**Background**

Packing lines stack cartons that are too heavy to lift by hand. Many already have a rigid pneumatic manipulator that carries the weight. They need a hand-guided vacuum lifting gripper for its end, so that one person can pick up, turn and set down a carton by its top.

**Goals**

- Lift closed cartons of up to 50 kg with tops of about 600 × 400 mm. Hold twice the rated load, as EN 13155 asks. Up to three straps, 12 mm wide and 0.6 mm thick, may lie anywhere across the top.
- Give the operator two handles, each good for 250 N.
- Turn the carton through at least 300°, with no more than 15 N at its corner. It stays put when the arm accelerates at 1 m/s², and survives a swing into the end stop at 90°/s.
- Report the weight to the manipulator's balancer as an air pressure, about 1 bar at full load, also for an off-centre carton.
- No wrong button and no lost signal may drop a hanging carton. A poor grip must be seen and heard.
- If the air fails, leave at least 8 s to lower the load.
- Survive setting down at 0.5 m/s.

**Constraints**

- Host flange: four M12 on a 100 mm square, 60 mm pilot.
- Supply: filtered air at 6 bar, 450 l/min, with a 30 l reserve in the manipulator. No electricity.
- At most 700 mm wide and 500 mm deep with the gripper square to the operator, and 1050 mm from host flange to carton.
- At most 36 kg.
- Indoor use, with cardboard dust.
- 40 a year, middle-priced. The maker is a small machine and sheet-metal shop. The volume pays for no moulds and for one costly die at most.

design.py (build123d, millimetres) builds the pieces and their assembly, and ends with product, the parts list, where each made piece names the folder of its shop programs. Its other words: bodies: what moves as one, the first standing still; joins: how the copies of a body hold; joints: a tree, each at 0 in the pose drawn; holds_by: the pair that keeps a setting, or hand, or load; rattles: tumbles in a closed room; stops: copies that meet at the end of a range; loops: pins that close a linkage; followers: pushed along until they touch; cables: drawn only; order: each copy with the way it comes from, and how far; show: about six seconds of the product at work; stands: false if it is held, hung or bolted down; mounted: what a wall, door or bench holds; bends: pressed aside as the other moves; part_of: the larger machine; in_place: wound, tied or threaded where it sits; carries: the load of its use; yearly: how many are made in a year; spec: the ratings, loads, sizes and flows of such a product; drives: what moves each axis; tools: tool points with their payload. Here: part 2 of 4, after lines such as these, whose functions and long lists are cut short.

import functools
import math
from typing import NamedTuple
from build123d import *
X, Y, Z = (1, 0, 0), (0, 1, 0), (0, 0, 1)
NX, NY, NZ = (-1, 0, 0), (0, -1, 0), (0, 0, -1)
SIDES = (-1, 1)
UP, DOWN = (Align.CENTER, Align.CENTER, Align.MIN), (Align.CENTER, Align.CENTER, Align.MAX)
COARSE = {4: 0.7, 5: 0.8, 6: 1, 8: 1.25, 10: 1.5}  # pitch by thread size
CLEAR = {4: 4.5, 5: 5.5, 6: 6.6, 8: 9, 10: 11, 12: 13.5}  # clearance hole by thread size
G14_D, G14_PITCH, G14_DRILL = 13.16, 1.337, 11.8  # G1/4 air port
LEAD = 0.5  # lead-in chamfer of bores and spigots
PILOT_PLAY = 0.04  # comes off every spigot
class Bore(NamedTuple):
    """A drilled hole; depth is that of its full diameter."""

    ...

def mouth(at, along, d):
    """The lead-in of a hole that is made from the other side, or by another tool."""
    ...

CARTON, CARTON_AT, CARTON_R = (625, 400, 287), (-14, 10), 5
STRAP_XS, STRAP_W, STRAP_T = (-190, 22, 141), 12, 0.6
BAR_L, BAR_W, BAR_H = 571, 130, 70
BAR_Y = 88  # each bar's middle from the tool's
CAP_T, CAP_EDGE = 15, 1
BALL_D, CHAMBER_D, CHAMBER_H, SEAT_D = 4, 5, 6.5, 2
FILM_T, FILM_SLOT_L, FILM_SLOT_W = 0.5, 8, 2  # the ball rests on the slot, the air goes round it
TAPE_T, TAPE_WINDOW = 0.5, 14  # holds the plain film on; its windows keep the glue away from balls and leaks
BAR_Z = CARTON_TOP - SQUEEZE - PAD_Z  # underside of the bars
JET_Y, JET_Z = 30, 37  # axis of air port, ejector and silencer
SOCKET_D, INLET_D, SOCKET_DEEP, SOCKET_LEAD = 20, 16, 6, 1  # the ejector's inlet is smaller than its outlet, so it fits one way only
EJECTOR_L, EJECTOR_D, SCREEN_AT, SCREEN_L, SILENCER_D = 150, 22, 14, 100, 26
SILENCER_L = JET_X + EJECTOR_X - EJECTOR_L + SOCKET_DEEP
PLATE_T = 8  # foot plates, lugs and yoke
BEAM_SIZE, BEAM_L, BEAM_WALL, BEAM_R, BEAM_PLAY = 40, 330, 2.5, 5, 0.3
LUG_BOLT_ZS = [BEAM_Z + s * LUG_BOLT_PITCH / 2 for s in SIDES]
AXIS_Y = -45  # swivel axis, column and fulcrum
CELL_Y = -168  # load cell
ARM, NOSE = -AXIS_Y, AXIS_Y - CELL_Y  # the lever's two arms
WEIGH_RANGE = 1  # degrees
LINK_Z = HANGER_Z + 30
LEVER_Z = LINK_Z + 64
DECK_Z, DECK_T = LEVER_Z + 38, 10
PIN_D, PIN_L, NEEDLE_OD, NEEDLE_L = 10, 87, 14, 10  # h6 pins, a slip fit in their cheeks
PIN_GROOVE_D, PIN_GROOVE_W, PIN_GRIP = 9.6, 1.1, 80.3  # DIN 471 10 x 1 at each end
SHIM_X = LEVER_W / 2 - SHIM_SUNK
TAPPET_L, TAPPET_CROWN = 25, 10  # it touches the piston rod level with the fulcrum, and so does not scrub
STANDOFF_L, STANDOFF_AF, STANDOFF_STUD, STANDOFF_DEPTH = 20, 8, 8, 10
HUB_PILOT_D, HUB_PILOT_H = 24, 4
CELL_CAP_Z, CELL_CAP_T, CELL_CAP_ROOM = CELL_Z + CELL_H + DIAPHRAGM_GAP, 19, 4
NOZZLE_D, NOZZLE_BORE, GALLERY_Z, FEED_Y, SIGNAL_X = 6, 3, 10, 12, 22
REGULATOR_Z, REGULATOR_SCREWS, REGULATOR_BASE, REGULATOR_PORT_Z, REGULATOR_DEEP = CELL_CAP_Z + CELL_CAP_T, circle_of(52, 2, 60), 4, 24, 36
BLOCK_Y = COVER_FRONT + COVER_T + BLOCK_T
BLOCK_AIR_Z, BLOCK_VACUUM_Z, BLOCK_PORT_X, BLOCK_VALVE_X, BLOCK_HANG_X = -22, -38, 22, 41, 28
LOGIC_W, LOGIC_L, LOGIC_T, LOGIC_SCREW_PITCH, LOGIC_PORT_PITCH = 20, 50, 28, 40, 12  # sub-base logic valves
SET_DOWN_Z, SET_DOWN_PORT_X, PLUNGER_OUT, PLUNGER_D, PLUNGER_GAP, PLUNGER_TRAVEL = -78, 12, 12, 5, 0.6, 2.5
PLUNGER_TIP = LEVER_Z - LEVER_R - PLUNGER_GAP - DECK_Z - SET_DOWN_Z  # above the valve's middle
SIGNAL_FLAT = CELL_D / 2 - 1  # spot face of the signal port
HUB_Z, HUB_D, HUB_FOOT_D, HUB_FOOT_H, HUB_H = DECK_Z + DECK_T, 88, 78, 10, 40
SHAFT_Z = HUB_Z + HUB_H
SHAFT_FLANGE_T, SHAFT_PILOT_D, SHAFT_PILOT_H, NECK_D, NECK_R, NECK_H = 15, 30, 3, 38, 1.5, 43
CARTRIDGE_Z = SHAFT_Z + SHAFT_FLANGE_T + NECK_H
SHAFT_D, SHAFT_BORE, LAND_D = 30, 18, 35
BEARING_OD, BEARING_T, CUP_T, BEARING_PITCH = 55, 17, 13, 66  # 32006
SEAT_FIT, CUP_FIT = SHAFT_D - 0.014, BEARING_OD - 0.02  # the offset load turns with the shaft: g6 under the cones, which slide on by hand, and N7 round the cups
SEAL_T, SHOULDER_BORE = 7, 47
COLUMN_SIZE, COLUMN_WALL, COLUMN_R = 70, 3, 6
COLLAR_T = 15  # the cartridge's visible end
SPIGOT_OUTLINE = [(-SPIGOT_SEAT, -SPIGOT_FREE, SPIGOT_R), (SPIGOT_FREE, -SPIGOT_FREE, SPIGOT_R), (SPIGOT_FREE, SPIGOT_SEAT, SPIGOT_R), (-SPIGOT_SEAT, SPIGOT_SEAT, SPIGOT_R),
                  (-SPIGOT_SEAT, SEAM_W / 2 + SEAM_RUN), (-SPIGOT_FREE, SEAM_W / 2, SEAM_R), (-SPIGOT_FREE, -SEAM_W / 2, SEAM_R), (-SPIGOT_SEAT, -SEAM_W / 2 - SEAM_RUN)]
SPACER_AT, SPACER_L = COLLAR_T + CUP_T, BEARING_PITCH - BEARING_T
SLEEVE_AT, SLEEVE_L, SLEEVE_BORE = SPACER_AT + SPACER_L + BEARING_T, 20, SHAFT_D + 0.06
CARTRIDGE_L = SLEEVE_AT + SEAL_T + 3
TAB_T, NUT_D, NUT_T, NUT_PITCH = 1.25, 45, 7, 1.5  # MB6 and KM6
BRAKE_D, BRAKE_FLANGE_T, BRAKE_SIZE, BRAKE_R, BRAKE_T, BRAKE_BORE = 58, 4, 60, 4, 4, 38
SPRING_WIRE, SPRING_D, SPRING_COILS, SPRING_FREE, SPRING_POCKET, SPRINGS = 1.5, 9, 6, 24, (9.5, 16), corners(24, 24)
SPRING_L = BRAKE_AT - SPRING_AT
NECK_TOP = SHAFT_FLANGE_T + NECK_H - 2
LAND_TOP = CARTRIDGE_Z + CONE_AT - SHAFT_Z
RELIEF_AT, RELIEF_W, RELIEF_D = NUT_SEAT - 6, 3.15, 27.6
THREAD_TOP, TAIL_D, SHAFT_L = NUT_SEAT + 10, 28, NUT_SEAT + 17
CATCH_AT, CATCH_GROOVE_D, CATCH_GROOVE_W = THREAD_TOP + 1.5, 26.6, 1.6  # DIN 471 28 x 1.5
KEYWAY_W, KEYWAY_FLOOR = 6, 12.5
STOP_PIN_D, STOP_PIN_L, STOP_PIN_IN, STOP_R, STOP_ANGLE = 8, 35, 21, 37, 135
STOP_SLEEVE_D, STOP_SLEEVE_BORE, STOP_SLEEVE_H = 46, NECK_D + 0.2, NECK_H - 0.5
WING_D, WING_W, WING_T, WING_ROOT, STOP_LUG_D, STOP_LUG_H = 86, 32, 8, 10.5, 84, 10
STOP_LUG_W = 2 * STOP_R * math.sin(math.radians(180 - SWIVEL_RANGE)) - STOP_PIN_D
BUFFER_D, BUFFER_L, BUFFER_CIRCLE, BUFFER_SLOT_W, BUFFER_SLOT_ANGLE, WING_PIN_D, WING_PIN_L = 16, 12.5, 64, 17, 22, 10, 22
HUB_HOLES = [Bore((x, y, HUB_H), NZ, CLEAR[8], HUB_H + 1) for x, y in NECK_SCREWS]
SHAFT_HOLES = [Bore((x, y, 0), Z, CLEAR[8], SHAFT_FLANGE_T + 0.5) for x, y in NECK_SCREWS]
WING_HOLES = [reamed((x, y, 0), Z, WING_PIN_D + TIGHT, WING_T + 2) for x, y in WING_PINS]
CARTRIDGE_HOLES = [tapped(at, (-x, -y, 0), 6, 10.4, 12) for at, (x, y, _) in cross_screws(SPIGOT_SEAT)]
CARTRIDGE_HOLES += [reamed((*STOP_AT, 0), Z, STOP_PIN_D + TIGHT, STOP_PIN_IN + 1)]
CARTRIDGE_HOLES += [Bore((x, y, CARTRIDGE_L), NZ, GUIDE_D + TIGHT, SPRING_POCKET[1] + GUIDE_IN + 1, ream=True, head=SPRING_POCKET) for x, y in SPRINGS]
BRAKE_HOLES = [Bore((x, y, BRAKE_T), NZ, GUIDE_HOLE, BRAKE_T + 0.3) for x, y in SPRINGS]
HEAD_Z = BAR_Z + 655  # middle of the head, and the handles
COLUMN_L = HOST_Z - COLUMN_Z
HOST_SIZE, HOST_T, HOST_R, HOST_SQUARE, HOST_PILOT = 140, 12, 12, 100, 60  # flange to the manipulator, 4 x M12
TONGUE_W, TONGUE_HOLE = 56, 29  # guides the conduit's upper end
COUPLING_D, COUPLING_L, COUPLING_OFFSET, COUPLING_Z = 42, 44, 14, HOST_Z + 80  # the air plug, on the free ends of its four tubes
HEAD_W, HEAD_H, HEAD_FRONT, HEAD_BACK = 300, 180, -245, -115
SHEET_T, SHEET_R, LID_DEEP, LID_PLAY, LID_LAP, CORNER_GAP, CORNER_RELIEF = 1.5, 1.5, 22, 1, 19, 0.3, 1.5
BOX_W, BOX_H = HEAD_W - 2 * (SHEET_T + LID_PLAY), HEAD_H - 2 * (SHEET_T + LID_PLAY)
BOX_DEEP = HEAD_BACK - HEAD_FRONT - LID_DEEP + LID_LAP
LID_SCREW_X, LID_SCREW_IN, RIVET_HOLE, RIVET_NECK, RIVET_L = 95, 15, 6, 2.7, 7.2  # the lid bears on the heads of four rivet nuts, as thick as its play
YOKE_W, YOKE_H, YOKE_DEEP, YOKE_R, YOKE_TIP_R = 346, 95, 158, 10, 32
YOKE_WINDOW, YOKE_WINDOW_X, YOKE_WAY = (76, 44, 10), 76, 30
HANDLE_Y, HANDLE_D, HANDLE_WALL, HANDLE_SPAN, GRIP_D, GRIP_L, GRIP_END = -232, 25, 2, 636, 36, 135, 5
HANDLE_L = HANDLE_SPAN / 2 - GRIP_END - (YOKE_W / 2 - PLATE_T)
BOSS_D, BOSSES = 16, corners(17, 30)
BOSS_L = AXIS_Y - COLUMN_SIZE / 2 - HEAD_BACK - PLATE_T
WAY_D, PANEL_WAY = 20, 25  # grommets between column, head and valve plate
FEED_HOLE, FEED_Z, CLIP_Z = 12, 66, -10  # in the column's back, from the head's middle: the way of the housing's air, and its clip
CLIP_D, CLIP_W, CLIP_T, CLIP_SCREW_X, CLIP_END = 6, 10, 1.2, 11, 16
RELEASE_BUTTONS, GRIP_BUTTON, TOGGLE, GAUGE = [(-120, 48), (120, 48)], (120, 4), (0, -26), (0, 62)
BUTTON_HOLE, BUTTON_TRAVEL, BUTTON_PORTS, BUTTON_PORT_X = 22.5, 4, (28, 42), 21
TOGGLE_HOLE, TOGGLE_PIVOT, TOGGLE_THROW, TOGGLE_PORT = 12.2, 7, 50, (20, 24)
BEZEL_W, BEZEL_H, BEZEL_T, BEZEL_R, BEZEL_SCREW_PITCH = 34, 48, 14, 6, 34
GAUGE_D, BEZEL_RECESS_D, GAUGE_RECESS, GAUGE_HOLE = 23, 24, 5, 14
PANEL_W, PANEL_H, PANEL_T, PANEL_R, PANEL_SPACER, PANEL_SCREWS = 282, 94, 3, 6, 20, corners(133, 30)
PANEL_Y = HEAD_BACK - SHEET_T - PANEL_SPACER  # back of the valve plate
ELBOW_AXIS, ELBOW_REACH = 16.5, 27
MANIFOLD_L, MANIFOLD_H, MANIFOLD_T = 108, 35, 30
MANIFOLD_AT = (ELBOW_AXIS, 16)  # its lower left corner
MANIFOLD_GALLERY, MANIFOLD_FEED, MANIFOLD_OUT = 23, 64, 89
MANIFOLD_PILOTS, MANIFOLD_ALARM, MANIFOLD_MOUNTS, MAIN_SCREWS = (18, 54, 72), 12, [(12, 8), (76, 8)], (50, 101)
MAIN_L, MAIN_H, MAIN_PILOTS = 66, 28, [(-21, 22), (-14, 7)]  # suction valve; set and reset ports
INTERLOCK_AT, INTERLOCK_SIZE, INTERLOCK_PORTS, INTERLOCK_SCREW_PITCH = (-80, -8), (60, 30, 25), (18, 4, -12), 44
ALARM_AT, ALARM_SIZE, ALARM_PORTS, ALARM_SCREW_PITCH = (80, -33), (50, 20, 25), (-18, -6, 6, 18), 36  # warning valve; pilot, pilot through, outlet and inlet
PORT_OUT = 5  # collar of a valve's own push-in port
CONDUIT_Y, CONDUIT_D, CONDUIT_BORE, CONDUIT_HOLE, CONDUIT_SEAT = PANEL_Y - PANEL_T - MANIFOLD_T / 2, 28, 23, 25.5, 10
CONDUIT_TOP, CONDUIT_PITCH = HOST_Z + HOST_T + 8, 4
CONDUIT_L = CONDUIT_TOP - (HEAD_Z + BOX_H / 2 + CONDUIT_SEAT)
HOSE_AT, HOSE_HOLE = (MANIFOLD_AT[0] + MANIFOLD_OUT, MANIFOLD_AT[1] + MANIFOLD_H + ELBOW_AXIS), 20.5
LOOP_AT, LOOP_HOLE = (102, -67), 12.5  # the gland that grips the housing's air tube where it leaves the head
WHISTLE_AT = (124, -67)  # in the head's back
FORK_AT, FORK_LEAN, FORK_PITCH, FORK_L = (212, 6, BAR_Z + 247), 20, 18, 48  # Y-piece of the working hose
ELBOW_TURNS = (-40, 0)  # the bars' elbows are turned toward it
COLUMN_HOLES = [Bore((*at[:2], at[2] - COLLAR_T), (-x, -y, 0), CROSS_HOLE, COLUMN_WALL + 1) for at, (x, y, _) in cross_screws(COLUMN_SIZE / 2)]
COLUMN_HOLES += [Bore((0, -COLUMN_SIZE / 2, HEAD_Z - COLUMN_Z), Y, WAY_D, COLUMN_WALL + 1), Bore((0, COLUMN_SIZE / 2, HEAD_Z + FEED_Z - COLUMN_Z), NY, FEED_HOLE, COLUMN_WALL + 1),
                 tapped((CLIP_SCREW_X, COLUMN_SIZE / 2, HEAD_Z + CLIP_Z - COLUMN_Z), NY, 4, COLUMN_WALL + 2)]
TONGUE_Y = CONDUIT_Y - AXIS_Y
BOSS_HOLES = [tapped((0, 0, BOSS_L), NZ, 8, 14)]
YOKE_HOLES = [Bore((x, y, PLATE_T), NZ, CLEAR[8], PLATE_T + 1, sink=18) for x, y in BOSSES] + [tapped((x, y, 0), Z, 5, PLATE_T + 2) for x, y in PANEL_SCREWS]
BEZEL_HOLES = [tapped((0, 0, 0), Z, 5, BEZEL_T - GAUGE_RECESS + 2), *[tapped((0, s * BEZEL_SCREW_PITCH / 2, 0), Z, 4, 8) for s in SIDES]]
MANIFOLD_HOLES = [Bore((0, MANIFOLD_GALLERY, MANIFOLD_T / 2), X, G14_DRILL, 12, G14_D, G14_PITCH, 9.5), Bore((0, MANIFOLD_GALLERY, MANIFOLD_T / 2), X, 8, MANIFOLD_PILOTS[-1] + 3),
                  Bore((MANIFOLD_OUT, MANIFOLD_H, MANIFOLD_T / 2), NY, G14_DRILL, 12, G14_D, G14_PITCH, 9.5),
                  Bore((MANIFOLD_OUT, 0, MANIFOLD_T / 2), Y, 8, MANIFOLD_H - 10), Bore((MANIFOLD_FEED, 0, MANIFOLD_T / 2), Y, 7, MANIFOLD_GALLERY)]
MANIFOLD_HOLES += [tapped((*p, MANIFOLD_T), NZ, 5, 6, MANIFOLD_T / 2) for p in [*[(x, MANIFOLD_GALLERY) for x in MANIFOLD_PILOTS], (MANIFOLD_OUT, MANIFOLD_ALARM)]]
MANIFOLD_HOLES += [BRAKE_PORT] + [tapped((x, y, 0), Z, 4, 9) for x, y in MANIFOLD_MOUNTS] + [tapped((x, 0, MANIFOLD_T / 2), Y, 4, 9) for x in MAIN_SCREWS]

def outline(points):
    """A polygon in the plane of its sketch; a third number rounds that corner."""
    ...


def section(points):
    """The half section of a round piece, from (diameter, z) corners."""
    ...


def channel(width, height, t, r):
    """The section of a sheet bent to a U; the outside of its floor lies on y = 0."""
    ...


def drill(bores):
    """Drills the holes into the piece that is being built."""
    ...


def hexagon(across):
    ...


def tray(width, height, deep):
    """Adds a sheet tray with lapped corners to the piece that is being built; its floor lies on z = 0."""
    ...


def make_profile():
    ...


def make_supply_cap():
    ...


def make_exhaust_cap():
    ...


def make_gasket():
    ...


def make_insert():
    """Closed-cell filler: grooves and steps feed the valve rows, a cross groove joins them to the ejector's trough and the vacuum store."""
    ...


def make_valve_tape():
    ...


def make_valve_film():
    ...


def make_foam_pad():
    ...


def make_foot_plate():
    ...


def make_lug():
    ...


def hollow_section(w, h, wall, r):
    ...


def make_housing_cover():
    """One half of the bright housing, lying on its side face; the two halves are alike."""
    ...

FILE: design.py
# ---------------------------------------------------------------- made pieces: swivel
def make_neck_hub():
    with BuildPart() as hub:
        Cylinder((HUB_PILOT_D - PILOT_PLAY) / 2, HUB_PILOT_H, align=DOWN)
        chamfer(hub.edges().group_by(Axis.Z)[0], LEAD)
        Cylinder(HUB_FOOT_D / 2, HUB_FOOT_H, align=UP)
        with Locations((0, 0, HUB_H)):
            Cylinder(HUB_D / 2, HUB_H - HUB_FOOT_H, align=DOWN)
            chamfer(hub.edges().filter_by(GeomType.CIRCLE).group_by(SortBy.RADIUS)[-1], LEAD)
            Cylinder(SHAFT_PILOT_D / 2, SHAFT_PILOT_H + 1, align=DOWN, mode=Mode.SUBTRACT)
            chamfer(hub.edges().group_by(Axis.Z)[-1].sort_by(SortBy.RADIUS)[0], LEAD)
        Hole(SHAFT_BORE / 2)
        drill(HUB_HOLES)
    return hub.part


# Corners of the shaft as (diameter, z), from its upper end down to the flange, and from the flange on
SHAFT_STEPS = [(TAIL_D - 2, SHAFT_L), (TAIL_D, SHAFT_L - 1), (TAIL_D, THREAD_TOP), (SHAFT_D, THREAD_TOP - 1), (SHAFT_D, RELIEF_AT + RELIEF_W), (SEAT_FIT, RELIEF_AT), (SEAT_FIT, LAND_TOP),
               (LAND_D - 1, LAND_TOP), (LAND_D, LAND_TOP - 1.5), (LAND_D, NECK_TOP), (NECK_D - 2 * LEAD, NECK_TOP), (NECK_D, NECK_TOP - LEAD), (NECK_D, SHAFT_FLANGE_T, NECK_R), (HUB_D - 4, SHAFT_FLANGE_T), (HUB_D, SHAFT_FLANGE_T - 2)]
SHAFT_FOOT = [(HUB_D, LEAD), (HUB_D - 2 * LEAD, 0), (SHAFT_PILOT_D - PILOT_PLAY, 0), (SHAFT_PILOT_D - PILOT_PLAY, LEAD - SHAFT_PILOT_H), (SHAFT_PILOT_D - PILOT_PLAY - 2 * LEAD, -SHAFT_PILOT_H)]


def buffer_slots():
    with BuildSketch() as slots:
        for middle in (90, 270):
            SlotArc(Edge.make_circle(BUFFER_CIRCLE / 2, start_angle=middle - BUFFER_SLOT_ANGLE, end_angle=middle + BUFFER_SLOT_ANGLE), BUFFER_SLOT_W)
    return slots.sketch


def make_swivel_shaft():
    with BuildPart() as shaft:
        revolve(section([(SHAFT_BORE, SHAFT_L), *SHAFT_STEPS, *SHAFT_FOOT, (SHAFT_BORE, -SHAFT_PILOT_H)]), Axis.Z)
        drill([mouth((0, 0, SHAFT_L), NZ, SHAFT_BORE), mouth((0, 0, -SHAFT_PILOT_H), Z, SHAFT_BORE)])
        for z, width, d in ((RELIEF_AT, RELIEF_W, RELIEF_D), (CATCH_AT, CATCH_GROOVE_W, CATCH_GROOVE_D)):
            revolve(section([(d, z), (LAND_D, z), (LAND_D, z + width), (d, z + width)]), Axis.Z, mode=Mode.SUBTRACT)
        with BuildSketch(Plane.YZ.offset(KEYWAY_FLOOR)):  # for the tab washer
            with Locations((0, SHAFT_L)):
                SlotOverall(2 * (SHAFT_L - RELIEF_AT), KEYWAY_W, rotation=90)
        extrude(amount=SHAFT_D, mode=Mode.SUBTRACT)
        extrude(buffer_slots(), SHAFT_FLANGE_T, Z, mode=Mode.SUBTRACT)
        drill(SHAFT_HOLES)
    return shaft.part


def sleeve_arms(d, width, angles):
    """The stop sleeve's outline where arms stand out from it to the diameter d."""
    with BuildSketch() as arms:
        Circle(STOP_SLEEVE_D / 2)
        for angle in angles:
            Rectangle(d, width, rotation=angle, align=(Align.MIN, Align.CENTER))
        Circle(d / 2, mode=Mode.INTERSECT)
        fillet([v for v in arms.vertices() if abs(math.hypot(v.X, v.Y) - STOP_SLEEVE_D / 2) < 0.01 and abs(v.Y) > 0.01], WING_ROOT)
    return arms.sketch


def wing_outline():
    return sleeve_arms(WING_D, WING_W, (90, 270))


def stop_lug_outline():
    return sleeve_arms(STOP_LUG_D, STOP_LUG_W, [STOP_ANGLE + 180])


def make_stop_sleeve():
    with BuildPart() as sleeve:
        extrude(wing_outline(), WING_T, Z)
        with Locations((0, 0, WING_T)):
            Cylinder(STOP_SLEEVE_D / 2, STOP_SLEEVE_H - WING_T - STOP_LUG_H, align=UP)
        extrude(Plane.XY.offset(STOP_SLEEVE_H) * stop_lug_outline(), STOP_LUG_H, NZ)
        revolve(section([(0, 0), (STOP_SLEEVE_BORE + 2 * NECK_R, 0), (STOP_SLEEVE_BORE, NECK_R), (STOP_SLEEVE_BORE, STOP_SLEEVE_H), (0, STOP_SLEEVE_H)]), Axis.Z, mode=Mode.SUBTRACT)
        drill(WING_HOLES)
    return sleeve.part


# The cartridge's two bores as (diameter, z), each from its mouth in: one seat for seal and cup, and the cup's shoulder
UPPER_SEAT = [(BEARING_OD + 2, CARTRIDGE_L), (CUP_FIT, CARTRIDGE_L - 1), (CUP_FIT, SPACER_AT + SPACER_L), (SHOULDER_BORE, SPACER_AT + SPACER_L)]
LOWER_SEAT = [(BEARING_OD + 2, 0), (CUP_FIT, 1), (CUP_FIT, SPACER_AT), (SHOULDER_BORE, SPACER_AT)]


def make_cartridge():
    with BuildPart() as cartridge:
        with BuildSketch():
            RectangleRounded(COLUMN_SIZE, COLUMN_SIZE, COLUMN_R)
        extrude(amount=COLLAR_T)
        extrude(Plane.XY.offset(COLLAR_T) * outline(SPIGOT_OUTLINE), CARTRIDGE_L - COLLAR_T)
        chamfer(cartridge.edges().group_by(Axis.Z)[-1], 2 * LEAD)
        revolve(section([(0, CARTRIDGE_L), *UPPER_SEAT, *reversed(LOWER_SEAT), (0, 0)]), Axis.Z, mode=Mode.SUBTRACT)
        drill(CARTRIDGE_HOLES)
    return cartridge.part


def ring(outside, bore, length, edge=0, lead=0):
    with BuildPart() as piece:
        Cylinder(outside / 2, length, align=UP)
        if edge:
            chamfer(piece.edges().filter_by(GeomType.CIRCLE), edge)
        Hole(bore / 2)
        if lead:
            chamfer(piece.edges().filter_by(GeomType.CIRCLE).group_by(SortBy.RADIUS)[0], lead)
    return piece.part


def make_cone_spacer():
    return ring(LAND_D, SLEEVE_BORE, SPACER_L, 0, LEAD)


def make_seal_sleeve():
    """The upper seal runs on its stem, the brake plate under its flange."""
    with BuildPart() as sleeve:
        add(ring(LAND_D, SLEEVE_BORE, SLEEVE_L, LEAD, LEAD))
        with Locations((0, 0, SLEEVE_L - BRAKE_FLANGE_T)):
            add(ring(BRAKE_D, LAND_D - 4 * LEAD, BRAKE_FLANGE_T, LEAD))
    return sleeve.part


def make_brake_plate():
    with BuildPart() as plate:
        with BuildSketch():
            RectangleRounded(BRAKE_SIZE, BRAKE_SIZE, BRAKE_R)
            Circle(BRAKE_BORE / 2, mode=Mode.SUBTRACT)
        extrude(amount=BRAKE_T)
        drill(BRAKE_HOLES)
    return plate.part


def make_brake_spring():
    return ring(SPRING_D, SPRING_D - 2 * SPRING_WIRE, SPRING_L)


# ---------------------------------------------------------------- made pieces: column and head
def make_column():
    with BuildPart() as column:
        extrude(hollow_section(COLUMN_SIZE, COLUMN_SIZE, COLUMN_WALL, COLUMN_R), COLUMN_L)
        drill(COLUMN_HOLES)
    return column.part


def host_outline():
    half, tongue, tip = HOST_SIZE / 2, TONGUE_W / 2, TONGUE_Y - TONGUE_W / 2
    return [(half, -half, HOST_R), (half, half, HOST_R), (-half, half, HOST_R), (-half, -half, HOST_R),
            (-tongue, -half, HOST_R), (-tongue, tip, tongue), (tongue, tip, tongue), (tongue, -half, HOST_R)]


def make_host_flange():
    with BuildPart() as flange:
        extrude(outline(host_outline()), HOST_T)
        Hole(HOST_PILOT / 2)
        with GridLocations(HOST_SQUARE, HOST_SQUARE, 2, 2):
            Hole(CLEAR[12] / 2)
        with Locations((0, TONGUE_Y)):
            Hole(TONGUE_HOLE / 2)
    return flange.part


def make_boss():
    with BuildPart() as boss:
        Cylinder(BOSS_D / 2, BOSS_L, align=UP)
        drill(BOSS_HOLES)
    return boss.part


HANDLE_IN, HANDLE_HOLE = HEAD_BACK + PLATE_T - HANDLE_Y, HANDLE_D + 0.4  # from the yoke's back


def make_handle_yoke():
    with BuildPart() as yoke:
        extrude(Plane.XZ * channel(YOKE_W, YOKE_DEEP, PLATE_T, YOKE_R), YOKE_H / 2, both=True)
        fillet(yoke.edges().filter_by(Axis.X).group_by(Axis.Z)[-1], YOKE_TIP_R)
        with BuildSketch():
            Circle(YOKE_WAY / 2)
            with GridLocations(2 * YOKE_WINDOW_X, 0, 2, 1):
                RectangleRounded(*YOKE_WINDOW)
        extrude(amount=PLATE_T, mode=Mode.SUBTRACT)
        with Locations(Plane.YZ * Pos(0, HANDLE_IN)):
            Hole(HANDLE_HOLE / 2)
        drill(YOKE_HOLES)
    return yoke.part


def make_handle_tube():
    return ring(HANDLE_D, HANDLE_D - 2 * HANDLE_WALL, HANDLE_L)


# Holes in the flat sheets as (x, y, diameter)
BOX_HOLES = [(0, 0, WAY_D), (*HOSE_AT, HOSE_HOLE), (*LOOP_AT, LOOP_HOLE), (*WHISTLE_AT, LOOP_HOLE), *[(*p, CLEAR[5]) for p in PANEL_SCREWS]]
LID_HOLES = [(x, -y, d) for x, y, d in [*[(*p, BUTTON_HOLE) for p in (*RELEASE_BUTTONS, GRIP_BUTTON)], (*TOGGLE, TOGGLE_HOLE), (*GAUGE, GAUGE_HOLE),
                                        *[(GAUGE[0], GAUGE[1] + s * BEZEL_SCREW_PITCH / 2, CLEAR[4]) for s in SIDES]]]
PANEL_MOUNTS = [(MANIFOLD_AT[0] + x, MANIFOLD_AT[1] + y) for x, y in MANIFOLD_MOUNTS]
PANEL_MOUNTS += [(x + s * pitch / 2, y) for (x, y), pitch in ((INTERLOCK_AT, INTERLOCK_SCREW_PITCH), (ALARM_AT, ALARM_SCREW_PITCH)) for s in SIDES]
PANEL_HOLES = [(0, 0, PANEL_WAY), *[(*p, CLEAR[5]) for p in PANEL_SCREWS], *[(*p, CLEAR[4]) for p in PANEL_MOUNTS]]
# Holes in the upper (1) and lower (-1) walls as (side, x, height above the floor, diameter)
BOX_WALL_HOLES = [(1, 0, HEAD_BACK - CONDUIT_Y, CONDUIT_HOLE), *[(j, i * LID_SCREW_X, HEAD_BACK - HEAD_FRONT - LID_SCREW_IN, RIVET_HOLE) for i in SIDES for j in SIDES]]
LID_WALL_HOLES = [(j, i * LID_SCREW_X, LID_SCREW_IN, CLEAR[4]) for i in SIDES for j in SIDES]


def pierced_tray(width, height, deep, holes, wall_holes):
    with BuildPart() as piece:
        tray(width, height, deep)
        drill([Bore((x, y, 0), Z, d, SHEET_T) for x, y, d in holes])
        drill([Bore((x, s * height / 2, z), (0, -s, 0), d, SHEET_T) for s, x, z, d in wall_holes])
    return piece.part


def make_enclosure():
    return pierced_tray(BOX_W, BOX_H, BOX_DEEP, BOX_HOLES, BOX_WALL_HOLES)


def make_lid():
    return pierced_tray(HEAD_W, HEAD_H, LID_DEEP, LID_HOLES, LID_WALL_HOLES)


def make_valve_plate():
    with BuildPart() as plate:
        with BuildSketch():
            RectangleRounded(PANEL_W, PANEL_H, PANEL_R)
        extrude(amount=PANEL_T)
        drill([Bore((x, y, 0), Z, d, PANEL_T) for x, y, d in PANEL_HOLES])
    return plate.part


def make_air_manifold():
    with BuildPart() as manifold:
        Box(MANIFOLD_L, MANIFOLD_H, MANIFOLD_T, align=Align.MIN)
        drill(MANIFOLD_HOLES)
    return manifold.part


def make_gauge_bezel():
    with BuildPart() as bezel:
        with BuildSketch():
            RectangleRounded(BEZEL_W, BEZEL_H, BEZEL_R)
        extrude(amount=BEZEL_T)
        chamfer(bezel.edges().group_by(Axis.Z)[-1], CAP_EDGE)
        with Locations((0, 0, BEZEL_T)):
            Cylinder(BEZEL_RECESS_D / 2, GAUGE_RECESS, align=DOWN, mode=Mode.SUBTRACT)
        drill(BEZEL_HOLES)
    return bezel.part


# ---------------------------------------------------------------- bought: fasteners
CAP_HEADS = {4: (7, 3), 5: (8.5, 4), 6: (10, 5), 8: (13, 6), 10: (16, 8)}  # head diameter, key
BUTTON_HEADS = {4: (7.6, 2.2, 2.5), 5: (9.5, 2.75, 3), 6: (10.5, 3.3, 4), 8: (14, 4.4, 5)}  # head diameter, height, key


def screw(d, length, head, key, socket):
    """A socket screw with the given half section of its head, which ends at the top."""
    with BuildPart() as piece:
        tip = min(0.12 * d, 0.6)
        revolve(section([(0, -length), (d - 2 * tip, -length), (d, tip - length), *head, (0, head[-1][1])]), Axis.Z)
        extrude(Plane.XY.offset(head[-1][1]) * hexagon(key), -socket, mode=Mode.SUBTRACT)
    return piece.part


@functools.cache
def make_cap_screw(d, length):
    head, key = CAP_HEADS[d]
    return screw(d, length, [(d, 0), (head, 0), (head, 0.9 * d), (0.9 * head, d)], key, 0.55 * d)


@functools.cache
def make_button_screw(d, length):
    head, h, key = BUTTON_HEADS[d]
    return screw(d, length, [(d, 0), (head, 0), (head, 0.15 * h), (0.8 * head, 0.75 * h, 0.3 * d), (1.25 * key, h)], key, 0.6 * h)


def make_countersunk_screw(d, length):
    return screw(d, length, [(d, -0.62 * d), (2.24 * d, 0)], BUTTON_HEADS[d][2], 0.44 * d)


def make_set_screw(d, length):
    return screw(d, length, [(d, 0)], d / 2, d)


def make_tappet():
    with BuildPart() as tappet:
        with Locations((0, 0, TAPPET_CROWN - TAPPET_L)):
            Sphere(TAPPET_CROWN)
            Cylinder(TAPPET_CROWN / 2, TAPPET_L, align=UP)
        add(make_set_screw(8, TAPPET_L), mode=Mode.INTERSECT)
    return tappet.part


def make_nut(d, across, h, collar=0, bore=0):
    with BuildPart() as nut:
        extrude(hexagon(across), h)
        edge = min(0.8, h / 4)
        revolve(section([(0, 0), (across, 0), (1.16 * across, edge), (1.16 * across, h - edge), (across, h), (0, h)]), Axis.Z, mode=Mode.INTERSECT)
        if collar:
            with Locations((0, 0, h)):
                Cone(0.47 * across, 0.4 * across, collar, align=UP)
        Hole((bore or d) / 2)
    return nut.part


def make_rivet_nut():
    """As it is set, with its collar behind the sheet."""
    body, collar = RIVET_HOLE - 0.05, 1.35 * RIVET_HOLE
    with BuildPart() as nut:
        revolve(section([(4.7, LID_PLAY), (9, LID_PLAY, 0.5), (9, 0), (body, 0), (body, -SHEET_T), (collar, -SHEET_T), (collar, -RIVET_NECK, 0.5), (body, -RIVET_NECK),
                         (body, -RIVET_L, 0.4), (4, -RIVET_L), (4, -RIVET_NECK), (4.7, -RIVET_NECK)]), Axis.Z)
    return nut.part


def make_standoff():
    with BuildPart() as standoff:
        Cylinder(0.59 * STANDOFF_AF, STANDOFF_L, align=UP)
        chamfer(standoff.edges().filter_by(GeomType.CIRCLE), 0.08 * STANDOFF_AF)
        with BuildSketch():
            RegularPolygon(STANDOFF_AF / 2, 6, major_radius=False, rotation=30)
        extrude(amount=STANDOFF_L, mode=Mode.INTERSECT)
        with Locations((0, 0, STANDOFF_L)):
            Hole(2.5, STANDOFF_DEPTH)
        Cylinder(2.5 - 0.65 * COARSE[5], 1.5 * COARSE[5], align=DOWN)  # undercut
        with Locations((0, 0, -1.5 * COARSE[5])):
            Cylinder(2.5, STANDOFF_STUD - 1.5 * COARSE[5], align=DOWN)
        chamfer(standoff.edges().group_by(Axis.Z)[0], 0.6 * COARSE[5])
    return standoff.part


def make_dowel(d, length):
    with BuildPart() as pin:
        revolve(section([(0, 0), (0.9 * d, 0), (d, 0.2 * d), (d, length, 0.08 * d), (0, length)]), Axis.Z)
    return pin.part


def make_rod(d, length):
    with BuildPart() as rod:
        Cylinder(d / 2, length, align=UP)
        chamfer(rod.edges().filter_by(GeomType.CIRCLE), LEAD)
    return rod.part


def make_pivot_pin():
    with BuildPart() as pin:
        add(make_rod(PIN_D, PIN_L))
        with Locations(*[(0, 0, (PIN_L + s * (PIN_GRIP + PIN_GROOVE_W) - PIN_GROOVE_W) / 2) for s in SIDES]):
            add(ring(PIN_D + 1, PIN_GROOVE_D, PIN_GROOVE_W), mode=Mode.SUBTRACT)
    return pin.part


def make_slot_nut():
    with BuildPart() as nut:
        half = [(3.9, 1.2), (3.9, 0), (6.75, 0), (6.75, -4), (4.35, -6.4)]
        extrude(Plane.YZ.offset(-8) * outline(half + [(-y, z) for y, z in reversed(half)]), 22)
        with Locations((11.6, 0, -5.95)):
            Sphere(1.75)  # sprung ball
        Hole(4)
    return nut.part


def make_tube_plug():
    rib = BEAM_SIZE - 2 * BEAM_WALL + 0.06
    with BuildPart() as plug:
        with BuildSketch():
            RectangleRounded(BEAM_SIZE, BEAM_SIZE, BEAM_R)
        extrude(amount=5)
        fillet(plug.edges().group_by(Axis.Z)[-1], 2)
        extrude(hollow_section(BEAM_SIZE - 7.4, BEAM_SIZE - 7.4, 1.6, 2), -13)
        for k in range(1, 5):  # ribs
            extrude(Plane.XY.offset(-2.8 * k) * hollow_section(rib, rib, 2, BEAM_R - BEAM_WALL), 0.9)
    return plug.part


def make_tube_clip():
    """Drawn closed; the tube runs along y."""
    r = CLIP_D / 2 + CLIP_T
    with BuildPart() as clip:
        with BuildSketch(Plane.XZ):
            with Locations((0, r)):
                Circle(r)
            Rectangle(CLIP_END, 2 * CLIP_T, align=Align.MIN)
            with Locations((0, r)):
                Circle(CLIP_D / 2, mode=Mode.SUBTRACT)
        extrude(amount=CLIP_W / 2, both=True)
        fillet(clip.edges().filter_by(Axis.Z).group_by(Axis.X)[-1], 0.4 * CLIP_W)
        with Locations((CLIP_SCREW_X, 0)):
            Hole(CLEAR[4] / 2)
    return clip.part


def make_circlip(groove, t, width, lug, lug_w, gap, hole):
    """Sprung into its groove, with the gap at -y."""
    r, across = groove / 2, (gap + lug_w) / 2
    with BuildPart() as clip:
        with BuildSketch() as flat:
            with Locations((0, 0.2 * width)):
                Circle(r + 0.8 * width)
            with Locations(*[(s * across, -0.6 * r) for s in SIDES]):
                Rectangle(lug_w, r + lug, align=(Align.CENTER, Align.MAX))
            Circle(r + lug, mode=Mode.INTERSECT)
            Circle(r, mode=Mode.SUBTRACT)
            Rectangle(gap, r + 2 * lug, align=(Align.CENTER, Align.MAX), mode=Mode.SUBTRACT)
            fillet(flat.vertices(), 0.15 * width)
            with Locations(*[(s * across, -math.sqrt((r + lug - hole) ** 2 - across**2)) for s in SIDES]):
                Circle(hole / 2, mode=Mode.SUBTRACT)
        extrude(amount=t)
    return clip.part


def make_catch_ring():
    return make_circlip(CATCH_GROOVE_D, 1.5, 3.2, 4.7, 4, 4.2, 2)

def make_pin_circlip():
    return make_circlip(PIN_GROOVE_D, 1, 1.8, 3.3, 3, 2.4, 1.5)


def make_tab_washer():
    with BuildPart() as washer:
        with BuildSketch():
            Circle(19)
            with PolarLocations(21, 12, 30):
                Rectangle(7, 5)
            Circle(SHAFT_D / 2 + 0.1, mode=Mode.SUBTRACT)
            with Locations((KEYWAY_FLOOR + 0.3, 0)):  # inner tab, in the shaft's keyway
                Rectangle(4, 5, align=(Align.MIN, Align.CENTER))
        extrude(amount=TAB_T)
        with Locations((NUT_D / 2 - 1, 0)):  # the tab that is bent up into the nut
            Box(TAB_T, 4.6, 5, align=UP)
    return washer.part


def make_shaft_nut():
    with BuildPart() as nut:
        add(ring(NUT_D, SHAFT_D, NUT_T, 1))
        with PolarLocations(NUT_D / 2, 4):
            Box(4, 5, NUT_T, align=UP, mode=Mode.SUBTRACT)
    return nut.part


# ---------------------------------------------------------------- bought: bearings and seals
ROLLERS, RACE_ANGLE, ROLLER_LEAN, APEX, ROLLER_AT = 19, 16, 14.06, -76.8, 87.45  # 32006
NEEDLE_D, NEEDLE_COUNT, NEEDLE_WALL = 1.5, 18, 0.5  # HK1010


def make_bearing_cup():
    slope = math.tan(math.radians(RACE_ANGLE))
    with BuildPart() as cup:
        revolve(section([(0.1 - 2 * APEX * slope, 0), (BEARING_OD, 0, 1), (BEARING_OD, CUP_T), (0.1 + 2 * (CUP_T - APEX) * slope, CUP_T)]), Axis.Z)
    return cup.part


def make_bearing_cone():
    taper = math.radians(RACE_ANGLE - ROLLER_LEAN)
    slope, low, high = math.tan(math.radians(ROLLER_LEAN) - taper), 0.13 * BEARING_T, 0.81 * BEARING_T
    small, large = [2 * (z - APEX) * slope + 0.2 for z in (low, high)]
    with BuildPart() as cone:
        with Locations(*[Rot(0, 0, 360 * k / ROLLERS) * Pos(0, 0, APEX) * Rot(0, ROLLER_LEAN, 0) * Pos(0, 0, ROLLER_AT) for k in range(ROLLERS)]):
            Cone((ROLLER_AT - (high - low) / 2) * math.tan(taper), (ROLLER_AT + (high - low) / 2) * math.tan(taper), high - low)
        revolve(section([(SHAFT_D, 0), (small + 1.4, 0), (small + 1.4, low), (small, low), (large, high), (large + 4, high), (large + 4, BEARING_T), (SHAFT_D, BEARING_T, 1)]), Axis.Z)
    return cone.part


def make_lip_seal():
    w = SEAL_T
    rim = [(0.93, 0), (1, 0.1), (1, 0.9), (0.93, 1), (0.76, 1), (0.72, 0.95), (0.72, 0.28)]
    lip = [(0.3, 0.28), (0.25, 0.42), (0.4, 0.6), (0.4, 0.85), (0.3, 0.95), (0.23, 0.95), (0, 0.72), (0.2, 0.28), (0.22, 0)]
    with BuildPart() as seal:
        revolve(section([(LAND_D + a * (BEARING_OD - LAND_D), b * w) for a, b in rim] + [(LAND_D + 2 * a * w, b * w) for a, b in lip]), Axis.Z)
    return seal.part


def make_needle_cup():
    with BuildPart() as cup:
        Cylinder(NEEDLE_OD / 2, NEEDLE_L)
        fillet(cup.edges().filter_by(GeomType.CIRCLE), 0.8 * NEEDLE_WALL)
        Cylinder(NEEDLE_OD / 2 - NEEDLE_WALL, NEEDLE_L - 2 * NEEDLE_WALL, mode=Mode.SUBTRACT)
        Hole(PIN_D / 2 + 0.2 * NEEDLE_D)
    return cup.part


def make_needles():
    middle, room = (PIN_D + NEEDLE_D) / 2, NEEDLE_L - 2 * NEEDLE_WALL
    with BuildPart() as needles:
        Cylinder(middle + 0.25 * NEEDLE_D, room - 0.2)  # the cage
        Hole(middle - 0.2 * NEEDLE_D)
        with PolarLocations(middle, NEEDLE_COUNT):
            Cylinder(NEEDLE_D / 2 - 0.01, room - 0.4 * NEEDLE_D - 0.6)
    return needles.part


def make_o_ring(socket, cord=1.5):
    with BuildPart() as o_ring:
        Torus((socket - cord) / 2, cord / 2)
    return o_ring.part


def make_ball():
    with BuildPart() as ball:
        Sphere(BALL_D / 2)
    return ball.part


def make_snap_bushing(hole, wall):
    with BuildPart() as bushing:
        revolve(section([(hole - 3, 1.5, 1), (hole + 3, 1.5, 0.5), (hole + 3, 0), (hole - 0.1, 0), (hole - 0.1, -wall), (hole + 0.8, -wall), (hole - 1, -wall - 3), (hole - 3, -wall - 3)]), Axis.Z)
        with PolarLocations(hole / 2, 4, 45):
            Box(5, 2, wall + 3, align=DOWN, mode=Mode.SUBTRACT)  # slits between its four fingers
    return bushing.part


def make_grip():
    bore = 0.97 * HANDLE_D  # stretched over the tube
    with BuildPart() as grip:
        revolve(section([(bore, 0), (GRIP_D, 0, 2), (GRIP_D, GRIP_L, 7), (0, GRIP_L), (0, GRIP_L - GRIP_END), (bore, GRIP_L - GRIP_END)]), Axis.Z)
    return grip.part


# ---------------------------------------------------------------- bought: air parts
FITTINGS = {4: (10, 16.7), 6: (12, 19)}  # spanner size and height, by tube


class Elbow(NamedTuple):
    """A swivelling push-in elbow: thread, hexagon, body, and the tube's place."""

    tube: float
    thread: float
    pitch: float
    length: float
    across: float
    seat: float
    body: float
    axis: float
    reach: float
    collar: float
    insert: float
    bore: float


LARGE, SMALL = Elbow(10, G14_D, G14_PITCH, 7, 16, 5.5, 18, ELBOW_AXIS, ELBOW_REACH, 3, 21, 7), Elbow(4, 5, COARSE[5], 4, 8, 4, 10.5, 12, 18.5, 2.2, 15, 2.5)
O_RING_AT = 2.6
EJECTOR_PORTS, STAGE_D, FLAP_L, FLAP_T, FLAP_LIFT = (30, 58, 92), 16, 9, 0.5, 2


def plug_end(socket):
    """Corners of a spigot with an O-ring groove."""
    d, groove = socket - 0.1, socket - 2.4
    return [(socket - 1.2, 0), (d, 0.6), (d, 1.5), (groove, 1.5), (groove, 3.7), (d, 3.7), (d, SOCKET_DEEP)]


def make_fitting(tube):
    across, h = FITTINGS[tube]
    with BuildPart() as fitting:
        revolve(section([(2.5, -4), (4, -4), (5, -3.5), (5, 0), (across - 0.2, 0), (across - 0.2, h - 2.4), (tube + 2, h - 2.4), (tube + 2, h - 1.2),
                         (tube + 4, h - 1.2), (tube + 4, h), (tube + 0.2, h), (tube + 0.2, 2), (2.5, 2)]), Axis.Z)
        extrude(hexagon(across).cut(Face(Wire.make_circle(tube / 2 + 1))), 4)
    return fitting.part


def make_elbow_stud(size):
    with BuildPart() as stud:
        extrude(hexagon(size.across), size.seat)
        Cylinder(size.thread / 2, size.length, align=DOWN)
        chamfer(stud.edges().group_by(Axis.Z)[0], 0.6 * size.pitch)
        Cylinder(size.bore / 2 + 1, size.seat + 4, align=UP)
        Hole(size.bore / 2)
    return stud.part


def make_elbow_body(size):
    """Swivels on its stud; the tube goes in from +x."""
    socket = Plane.YZ * Pos(0, size.axis)
    with BuildPart() as body:
        with Locations((0, 0, size.axis)):
            Cylinder(size.body / 2, size.axis - size.seat, align=DOWN)
        with Locations(socket):
            Cylinder(size.body / 2, size.reach - size.collar, align=UP)
            Sphere(size.body / 2)
        chamfer(body.faces().sort_by(Axis.X)[-1].edges(), 0.6)
        with Locations((0, 0, size.seat)):
            Cylinder(size.bore / 2 + 1, 4, align=UP, mode=Mode.SUBTRACT)
            Cylinder(size.bore / 2, size.axis - size.seat, align=UP, mode=Mode.SUBTRACT)
        for d, start in ((size.bore, 0), (size.tube + 0.2, size.reach - size.insert), (size.tube + 2, size.reach - size.collar - 6)):
            with Locations(socket * Pos(0, 0, start)):
                Cylinder(d / 2, size.reach, align=UP, mode=Mode.SUBTRACT)
    return body.part


def make_elbow_collar(size):
    with BuildPart() as collar:
        with Locations(Plane.YZ * Pos(0, size.axis, size.reach)):
            Cylinder(size.tube / 2 + 0.95, size.collar + 4.5, align=DOWN)
            Cylinder(size.tube / 2 + 2, size.collar - 1.1, align=DOWN)
            chamfer(collar.faces().sort_by(Axis.X)[-1].edges(), 0.3)
            Hole(size.tube / 2 + 0.1)
    return collar.part


def ports(places):
    """Adds push-in ports, each (point, direction, tube), to the valve that is being built."""
    for at, way, tube in places:
        with Locations(Plane(at, z_dir=way)):
            Cylinder(tube / 2 + 2.5, PORT_OUT, align=UP)
            Cylinder(tube / 2 + 0.1, 2 * PORT_OUT + 2, mode=Mode.SUBTRACT)


def make_suction_valve():
    """Sits under the air manifold, in whose coordinates it is drawn."""
    left = MANIFOLD_L - MAIN_L
    with BuildPart() as valve:
        with Locations((left, 0, 1)):
            Box(MAIN_L, MAIN_H, MANIFOLD_T - 2, align=(Align.MIN, Align.MAX, Align.MIN))
        chamfer(valve.edges().filter_by(Axis.X).group_by(Axis.Y)[0], 2)
        ports([((left, y, z), NX, 4) for y, z in MAIN_PILOTS])
        drill([Bore((x, 0, MANIFOLD_T / 2), NY, CLEAR[4], MAIN_H) for x in MAIN_SCREWS] + [Bore((x, 0, MANIFOLD_T / 2), NY, 7, 14) for x in (MANIFOLD_FEED, MANIFOLD_OUT)])
        drill([Bore((MANIFOLD_FEED, -12, MANIFOLD_T / 2), X, 6, MANIFOLD_OUT - MANIFOLD_FEED)])  # the spool stands at "suction"
    return valve.part


def make_plate_valve(size, port_xs, screw_pitch):
    """A valve that is screwed to the valve plate from behind, with its ports in front."""
    with BuildPart() as valve:
        Box(*size, align=UP)
        chamfer(valve.edges().filter_by(Axis.Z), 2)
        ports([((x, 0, size[2]), Z, 4) for x in port_xs])
        with GridLocations(screw_pitch, 0, 2, 1):
            Cylinder(2, 9, align=UP, mode=Mode.SUBTRACT)
    return valve.part


def make_interlock_valve():
    with BuildPart() as valve:
        add(make_plate_valve(INTERLOCK_SIZE, INTERLOCK_PORTS, INTERLOCK_SCREW_PITCH))
        ports([((INTERLOCK_PORTS[0], INTERLOCK_SIZE[1] / 2, MANIFOLD_T / 2), Y, 4)])
        with Locations(Plane((-INTERLOCK_SIZE[0] / 2, 0, INTERLOCK_SIZE[2] / 2), z_dir=NX)):
            Cylinder(7, 12, align=UP)  # setting knob
    return valve.part


def make_whistle():
    """Its bulkhead thread and its push-in port point to -z."""
    with BuildPart() as whistle:
        extrude(hexagon(15), 5)
        revolve(section([(0, -8), (10.6, -8), (12, -7.3), (12, 24, 1), (0, 24)]), Axis.Z)
        ports([((0, 0, -8), NZ, 4)])
        revolve(section([(0, -3), (1.5, -3), (1.5, 7), (9, 7), (9, 22), (0, 22)]), Axis.Z, mode=Mode.SUBTRACT)
        extrude(Plane.XZ * outline([(2, 8), (7, 8), (7, 16)]), 6, both=True, mode=Mode.SUBTRACT)  # mouth
    return whistle.part


def make_logic_valve():
    with BuildPart() as valve:
        Box(LOGIC_W, LOGIC_L, LOGIC_T, align=UP)
        chamfer(valve.edges().filter_by(Axis.Z), 1.5)
        ports([((0, s * LOGIC_PORT_PITCH / 2, LOGIC_T), Z, 4) for s in SIDES])
        with GridLocations(0, LOGIC_SCREW_PITCH, 1, 2):
            Hole(CLEAR[4] / 2)
        with GridLocations(0, BLOCK_AIR_Z - BLOCK_VACUUM_Z, 1, 2):
            Cylinder(1.5, 8, align=UP, mode=Mode.SUBTRACT)
    return valve.part


def make_set_down_valve():
    """Lies across the vacuum manifold; its plunger's guide points to -y."""
    with BuildPart() as valve:
        Box(LOGIC_L, LOGIC_W, LOGIC_T, align=UP)
        chamfer(valve.edges().filter_by(Axis.Z), 1.5)
        ports([((s * SET_DOWN_PORT_X, 0, LOGIC_T), Z, 4) for s in SIDES])
        with GridLocations(LOGIC_SCREW_PITCH, 0, 2, 1):
            Hole(CLEAR[4] / 2)
        with Locations(Plane((0, 0, PLUNGER_OUT), z_dir=NY)):
            Cylinder(PLUNGER_D, LOGIC_W, align=UP)
            Cylinder(PLUNGER_D / 2 + 0.04, LOGIC_W, align=UP, mode=Mode.SUBTRACT)
    return valve.part


def make_plunger():
    with BuildPart() as plunger:
        revolve(section([(0, PLUNGER_TRAVEL), (PLUNGER_D, PLUNGER_TRAVEL), (PLUNGER_D, PLUNGER_TIP, 2), (0, PLUNGER_TIP)]), Axis.Z)
    return plunger.part


def make_regulator():
    """Precision regulator with a restrictor in its outlet, on a flange."""
    with BuildPart() as regulator:
        Cylinder(30, REGULATOR_BASE, align=UP)
        with BuildSketch(Plane.XY.offset(REGULATOR_BASE)):
            RectangleRounded(52, REGULATOR_DEEP, 7)
        extrude(amount=34)
        chamfer(regulator.edges().group_by(Axis.Z)[-1], 2)
        with Locations((0, 0, 38)):
            Cone(16, 13, 15, align=UP)  # spring bonnet
            Cylinder(4, 30, align=UP)  # setting spindle
        with Locations(*[Plane((s * 26, 0, REGULATOR_PORT_Z), z_dir=(s, 0, 0)) for s in SIDES]):
            Cylinder(8, 4, align=UP)  # plugged gauge ports
        with Locations(*REGULATOR_SCREWS):
            Hole(CLEAR[4] / 2)
        with Locations(Plane((0, -REGULATOR_DEEP / 2, REGULATOR_PORT_Z), z_dir=Y)):
            Cylinder(2.5, 6, align=UP, mode=Mode.SUBTRACT)
            Cylinder(1.5, REGULATOR_DEEP / 2 + FEED_Y, align=UP, mode=Mode.SUBTRACT)
        with Locations((0, FEED_Y)):
            Cylinder(0.5, REGULATOR_PORT_Z + 1, align=UP, mode=Mode.SUBTRACT)
    return regulator.part


def make_regulator_knob():
    with BuildPart() as knob:
        with BuildSketch(Plane.XY.offset(53)):
            Circle(15)
            with PolarLocations(16, 12):
                Circle(2.5, mode=Mode.SUBTRACT)
        extrude(amount=26)
        with Locations((0, 0, 79)):
            Cone(13, 10, 4, align=UP)
        Cylinder(4, 68, align=UP, mode=Mode.SUBTRACT)
    return knob.part


def make_button_barrel():
    with BuildPart() as barrel:
        revolve(section([(0, -18), (22, -18), (22, 0), (29.5, 0), (29.5, 8.8), (25, 11), (22.8, 11), (22.8, 1), (0, 1)]), Axis.Z)
    return barrel.part


def make_button_cap():
    with BuildPart() as cap:
        revolve(section([(0, 1 + BUTTON_TRAVEL), (22.5, 1 + BUTTON_TRAVEL), (22.5, 12, 1), (0, 12)]), Axis.Z)
    return cap.part


def make_button_nut():
    with BuildPart() as nut:
        with BuildSketch(Plane.XY.offset(-SHEET_T)):
            Circle(14)
            with PolarLocations(14, 12):
                Circle(1, mode=Mode.SUBTRACT)
            Circle(11, mode=Mode.SUBTRACT)
        extrude(amount=-5)
    return nut.part


def make_button_valve():
    with BuildPart() as valve:
        with BuildSketch(Plane.XY.offset(-14)):
            RectangleRounded(2 * (BUTTON_PORT_X - PORT_OUT), 34, 2)
        extrude(amount=-36)
        with Locations((0, 0, -14)):
            Cylinder(11.05, 8, mode=Mode.SUBTRACT)
        ports([((PORT_OUT - BUTTON_PORT_X, 0, -z), NX, 4) for z in BUTTON_PORTS])
    return valve.part


def make_toggle_valve():
    with BuildPart() as valve:
        with Locations((0, 0, -SHEET_T)):
            Box(2 * (TOGGLE_PORT[0] - PORT_OUT), 20, 32, align=DOWN)
            Cylinder(6, 11, align=UP)
        with Locations((0, 0, TOGGLE_PIVOT)):
            Sphere(3.6, mode=Mode.SUBTRACT)
            Cone(2.6, 5, 2.5, align=UP, mode=Mode.SUBTRACT)
        ports([((s * (TOGGLE_PORT[0] - PORT_OUT), 0, -TOGGLE_PORT[1]), (s, 0, 0), 4) for s in SIDES])
    return valve.part


def make_toggle_lever():
    """Origin on its pivot."""
    with BuildPart() as lever:
        Sphere(3.5)
        revolve(section([(0, 0), (3.6, 0), (6.4, 25, 2.6), (0, 25)]), Axis.Z)
    return lever.part


def make_gauge():
    with BuildPart() as gauge:
        revolve(section([(2, -4), (5, -4), (5, 0), (GAUGE_D, 0), (GAUGE_D, 7, 0.6), (GAUGE_D - 3, 7), (GAUGE_D - 3, 5), (0, 5), (0, 2), (2, 2)]), Axis.Z)
        with Locations((0, 0, 5)):
            with PolarLocations(8.5, 11, -45, 270, endpoint=True):
                Box(2, 0.5, 0.6, mode=Mode.SUBTRACT)  # scale
            Cylinder(0.6, 1.5, align=UP)  # spindle
    return gauge.part


def make_gauge_pointer():
    with BuildPart() as pointer:
        with BuildSketch(Plane.XY.offset(5)):
            Circle(2.5)
            Polygon((-1.2, -4), (1.2, -4), (0.3, 8), (-0.3, 8), align=None)
            Circle(0.6, mode=Mode.SUBTRACT)
        extrude(amount=1)
    return pointer.part


def make_ejector():
    """Three-stage cartridge; the air goes in at z = 0."""
    tail = [(d, EJECTOR_L - z) for d, z in reversed(plug_end(SOCKET_D))]
    nozzles = [(14, EJECTOR_L), (9, 104), (9, 100), (STAGE_D, 98), (STAGE_D, 86), (8, 84), (6, 68), (STAGE_D, 64), (STAGE_D, 52), (5, 50), (3.5, 38), (STAGE_D, 35), (STAGE_D, 25),
               (2.6, 25), (1.8, 20), (8, 14), (8, 0)]
    with BuildPart() as ejector:
        revolve(section([*plug_end(INLET_D), (SILENCER_D, SOCKET_DEEP), (SILENCER_D, SCREEN_AT), (EJECTOR_D, SCREEN_AT), (EJECTOR_D, EJECTOR_L - SOCKET_DEEP), *tail, *nozzles]), Axis.Z)
        with Locations(*[Plane((0, 0, z), z_dir=way) for z in EJECTOR_PORTS for way in (X, NX, Y, NY)]):
            with Locations((0, 0, 5)):
                Cylinder(4, EJECTOR_D, align=UP, mode=Mode.SUBTRACT)
    return ejector.part


def make_ejector_flap():
    """A rubber sleeve inside one stage, drawn lifted as it is in work; when the air stops it lies on the ports and keeps the vacuum in."""
    lip = STAGE_D - 2 * FLAP_LIFT
    with BuildPart() as flap:
        revolve(section([(STAGE_D, 0), (STAGE_D, 1), (lip, FLAP_L), (lip - 2 * FLAP_T, FLAP_L), (STAGE_D - 2 * FLAP_T, 1), (STAGE_D - 2 * FLAP_T, 0)]), Axis.Z)
    return flap.part


def make_dust_screen():
    # Filter sleeve over the ejector's suction ports; its windows are drawn without their mesh
    with BuildPart() as screen:
        with Locations((0, 0, SCREEN_AT)):
            Cylinder(SILENCER_D / 2 - 0.5, SCREEN_L, align=UP)
            Hole(EJECTOR_D / 2)
        with Locations(*[Plane((0, 0, z), x_dir=Z, z_dir=way) for z in EJECTOR_PORTS for way in (X, Y)]):
            Box(20, 10, 2 * SILENCER_D, mode=Mode.SUBTRACT)
    return screen.part


def make_silencer():
    """Flow-through silencer; its outlet is at z = 0."""
    with BuildPart() as silencer:
        revolve(section([*plug_end(SOCKET_D), (SILENCER_D, SOCKET_DEEP), (SILENCER_D, SILENCER_L), (SOCKET_D + 3, SILENCER_L), (SOCKET_D, SILENCER_L - 1.5),
                         (SOCKET_D, SILENCER_L - SOCKET_DEEP), (15, SILENCER_L - SOCKET_DEEP), (15, 0)]), Axis.Z)
    return silencer.part


def make_y_piece():
    """Origin between its two outlets, the inlet above."""
    with BuildPart() as fork:
        with GridLocations(FORK_PITCH, 0, 2, 1):
            Cylinder(8.5, FORK_L / 2 - 2, align=UP)
        with BuildSketch(Plane.XY.offset(FORK_L / 2 - 6)):
            SlotCenterToCenter(FORK_PITCH, 18)
        extrude(amount=10)
        fillet(fork.edges().group_by(Axis.Z)[-1], 5)
        with Locations((0, 0, FORK_L)):
            Cylinder(8.5, FORK_L / 2, align=DOWN)
            Cylinder(5.1, FORK_L / 2 + 2, align=DOWN, mode=Mode.SUBTRACT)
        with GridLocations(FORK_PITCH, 0, 2, 1):
            Cylinder(5.1, FORK_L / 2, align=UP, mode=Mode.SUBTRACT)
    return fork.part


def make_gland(thread, across, height, bore, socket=0):
    """A hose or conduit gland; its thread points to -z."""
    catch = CONDUIT_SEAT + 3 * CONDUIT_PITCH + 2.5  # a conduit gland's lock ring drops between two waves
    inside = [(socket, height), (socket, catch + 1), (socket - 1.2, catch + 0.4), (socket - 1.2, catch), (socket, catch), (socket, CONDUIT_SEAT), (bore, CONDUIT_SEAT)] if socket else [(bore, height)]
    with BuildPart() as gland:
        extrude(hexagon(across), 6)
        revolve(section([(0, -8), (thread - 1.4, -8), (thread, -7.3), (thread, 1), (across - 1, 1), (across - 1, height, 1 if socket else 5), (0, height)]), Axis.Z)
        revolve(section([(0, height), *inside, (bore, -8), (0, -8)]), Axis.Z, mode=Mode.SUBTRACT)
    return gland.part


def make_conduit():
    waves = int(CONDUIT_L // CONDUIT_PITCH)
    skin = [(d, CONDUIT_PITCH * k + z) for k in range(waves) for d, z in ((CONDUIT_D, 0), (CONDUIT_D, 2), (CONDUIT_D - 3, 2.4), (CONDUIT_D - 3, 3.6))]
    with BuildPart() as conduit:
        revolve(section([*skin, (CONDUIT_D, CONDUIT_PITCH * waves), (CONDUIT_D, CONDUIT_L), (CONDUIT_BORE, CONDUIT_L), (CONDUIT_BORE, 0)]), Axis.Z)
    return conduit.part


def make_host_coupling():
    """Keyed multi-tube plug for the manipulator's socket; the tubes go in at z = 0."""
    with BuildPart() as coupling:
        Cylinder(COUPLING_D / 2, COUPLING_L, align=UP)
        chamfer(coupling.edges().filter_by(GeomType.CIRCLE), 1)
        with Locations((0, 0, COUPLING_L / 3)):
            Cylinder(COUPLING_D / 2 + 2, COUPLING_L / 3, align=UP)  # lock ring
        with Locations((COUPLING_D / 2, 0, COUPLING_L / 2)):
            Box(3, 4, COUPLING_L / 2 - 2, align=UP)  # key
        ports([((0, 0, 0), NZ, 10), *[((COUPLING_OFFSET * x, COUPLING_OFFSET * y, 0), NZ, 4) for x, y, _ in (NX, NY, Y)]])
        Hole(4)
        with Locations(*[(COUPLING_OFFSET * x, COUPLING_OFFSET * y) for x, y, _ in (NX, NY, Y)]):
            Hole(1.25)
    return coupling.part


# ---------------------------------------------------------------- the load
def make_carton():
    with BuildPart() as carton:
        Box(*CARTON, align=DOWN)
        fillet(carton.edges(), CARTON_R)
    return carton.part


def make_strap():
    with BuildPart() as strap:
        extrude(Plane.YZ * hollow_section(CARTON[1] + 2 * STRAP_T, CARTON[2] + 2 * STRAP_T, STRAP_T, CARTON_R + STRAP_T), STRAP_W / 2, both=True)
    return strap.part


# ---------------------------------------------------------------- places
def aim(at, z, x=None):
    """The place whose origin is at and whose z points along z."""
    return Plane(at, x_dir=x or (Y if z[0] else X), z_dir=z).location


def panel(x, z, y=HEAD_FRONT):
    """A place in the head that faces the operator; z from the head's middle."""
    return aim((x, y, HEAD_Z + z), NY)


BARS = [Pos(0, s * BAR_Y, BAR_Z) for s in SIDES]
ON_AXIS = Pos(0, AXIS_Y)
IN_CARTRIDGE = Pos(0, AXIS_Y, CARTRIDGE_Z)
FLIP = Rot(180, 0, 0)
CUPS = [IN_CARTRIDGE * Pos(0, 0, SPACER_AT) * FLIP, IN_CARTRIDGE * Pos(0, 0, SPACER_AT + SPACER_L)]
PIVOTS = [(AXIS_Y, LEVER_Z), (0, LEVER_Z), (AXIS_Y, LINK_Z), (0, LINK_Z)]  # fulcrum, load pin, and the guide link's two
NEEDLES = [aim((s * (SHIM_X - LEAD - NEEDLE_L / 2), y, z), X) for y, z in PIVOTS for s in SIDES]
BUTTONS = [panel(*RELEASE_BUTTONS[0]) * Rot(0, 0, 180), panel(*RELEASE_BUTTONS[1]), panel(*GRIP_BUTTON)]
MANIFOLD = panel(*MANIFOLD_AT, PANEL_Y - PANEL_T)
BAR_ELBOWS = [bar * aim((BAR_L / 2, JET_Y, JET_Z), X, Z) * Rot(0, 0, turn) for bar, turn in zip(BARS, ELBOW_TURNS)]
ELBOWS = [*BAR_ELBOWS, MANIFOLD * aim((MANIFOLD_OUT, MANIFOLD_H, MANIFOLD_T / 2), Y, NZ), MANIFOLD * aim((0, MANIFOLD_GALLERY, MANIFOLD_T / 2), NX, Y)]
SIGNAL_ELBOWS = [MANIFOLD * aim((MANIFOLD_OUT, MANIFOLD_ALARM, MANIFOLD_T), Z, NY), aim((SIGNAL_FLAT, CELL_Y, CELL_CAP_Z + GALLERY_Z), X, Z)]
ON_FLANGE = Pos(0, AXIS_Y, SHAFT_Z + SHAFT_FLANGE_T)
SET_DOWN = aim((0, BLOCK_Y, DECK_Z + SET_DOWN_Z), Y)
CLIP = aim((0, AXIS_Y + COLUMN_SIZE / 2, HEAD_Z + CLIP_Z), Y)
FORK = Pos(FORK_AT) * Rot(FORK_LEAN, 0, 90)
LUG_BOLTS = [(s * BAR_Y, z) for s in SIDES for z in LUG_BOLT_ZS]
LID_SCREWS = [(i * LID_SCREW_X, j) for j in SIDES for i in SIDES]
WASHER_T = 1.6
LOW_STOP_GAP = ARM * math.sin(math.radians(WEIGH_RANGE))
BALL_Z = math.sqrt(BALL_D**2 - FILM_SLOT_W**2) / 2 - TAPE_T

if __name__ == "__main__":
    ball, slot_nut, washer, lug, gasket = make_ball(), make_slot_nut(), ring(16, 8.4, WASHER_T), make_lug(), make_gasket()
    tape, flap, logic_valve, pivot_pin, pin_circlip = make_valve_tape(), make_ejector_flap(), make_logic_valve(), make_pivot_pin(), make_pin_circlip()
    profile, supply_cap, exhaust_cap, insert, film, pad = make_profile(), make_supply_cap(), make_exhaust_cap(), make_insert(), make_valve_film(), make_foam_pad()
    ejector, screen, silencer, foot, cover = make_ejector(), make_dust_screen(), make_silencer(), make_foot_plate(), make_housing_cover()
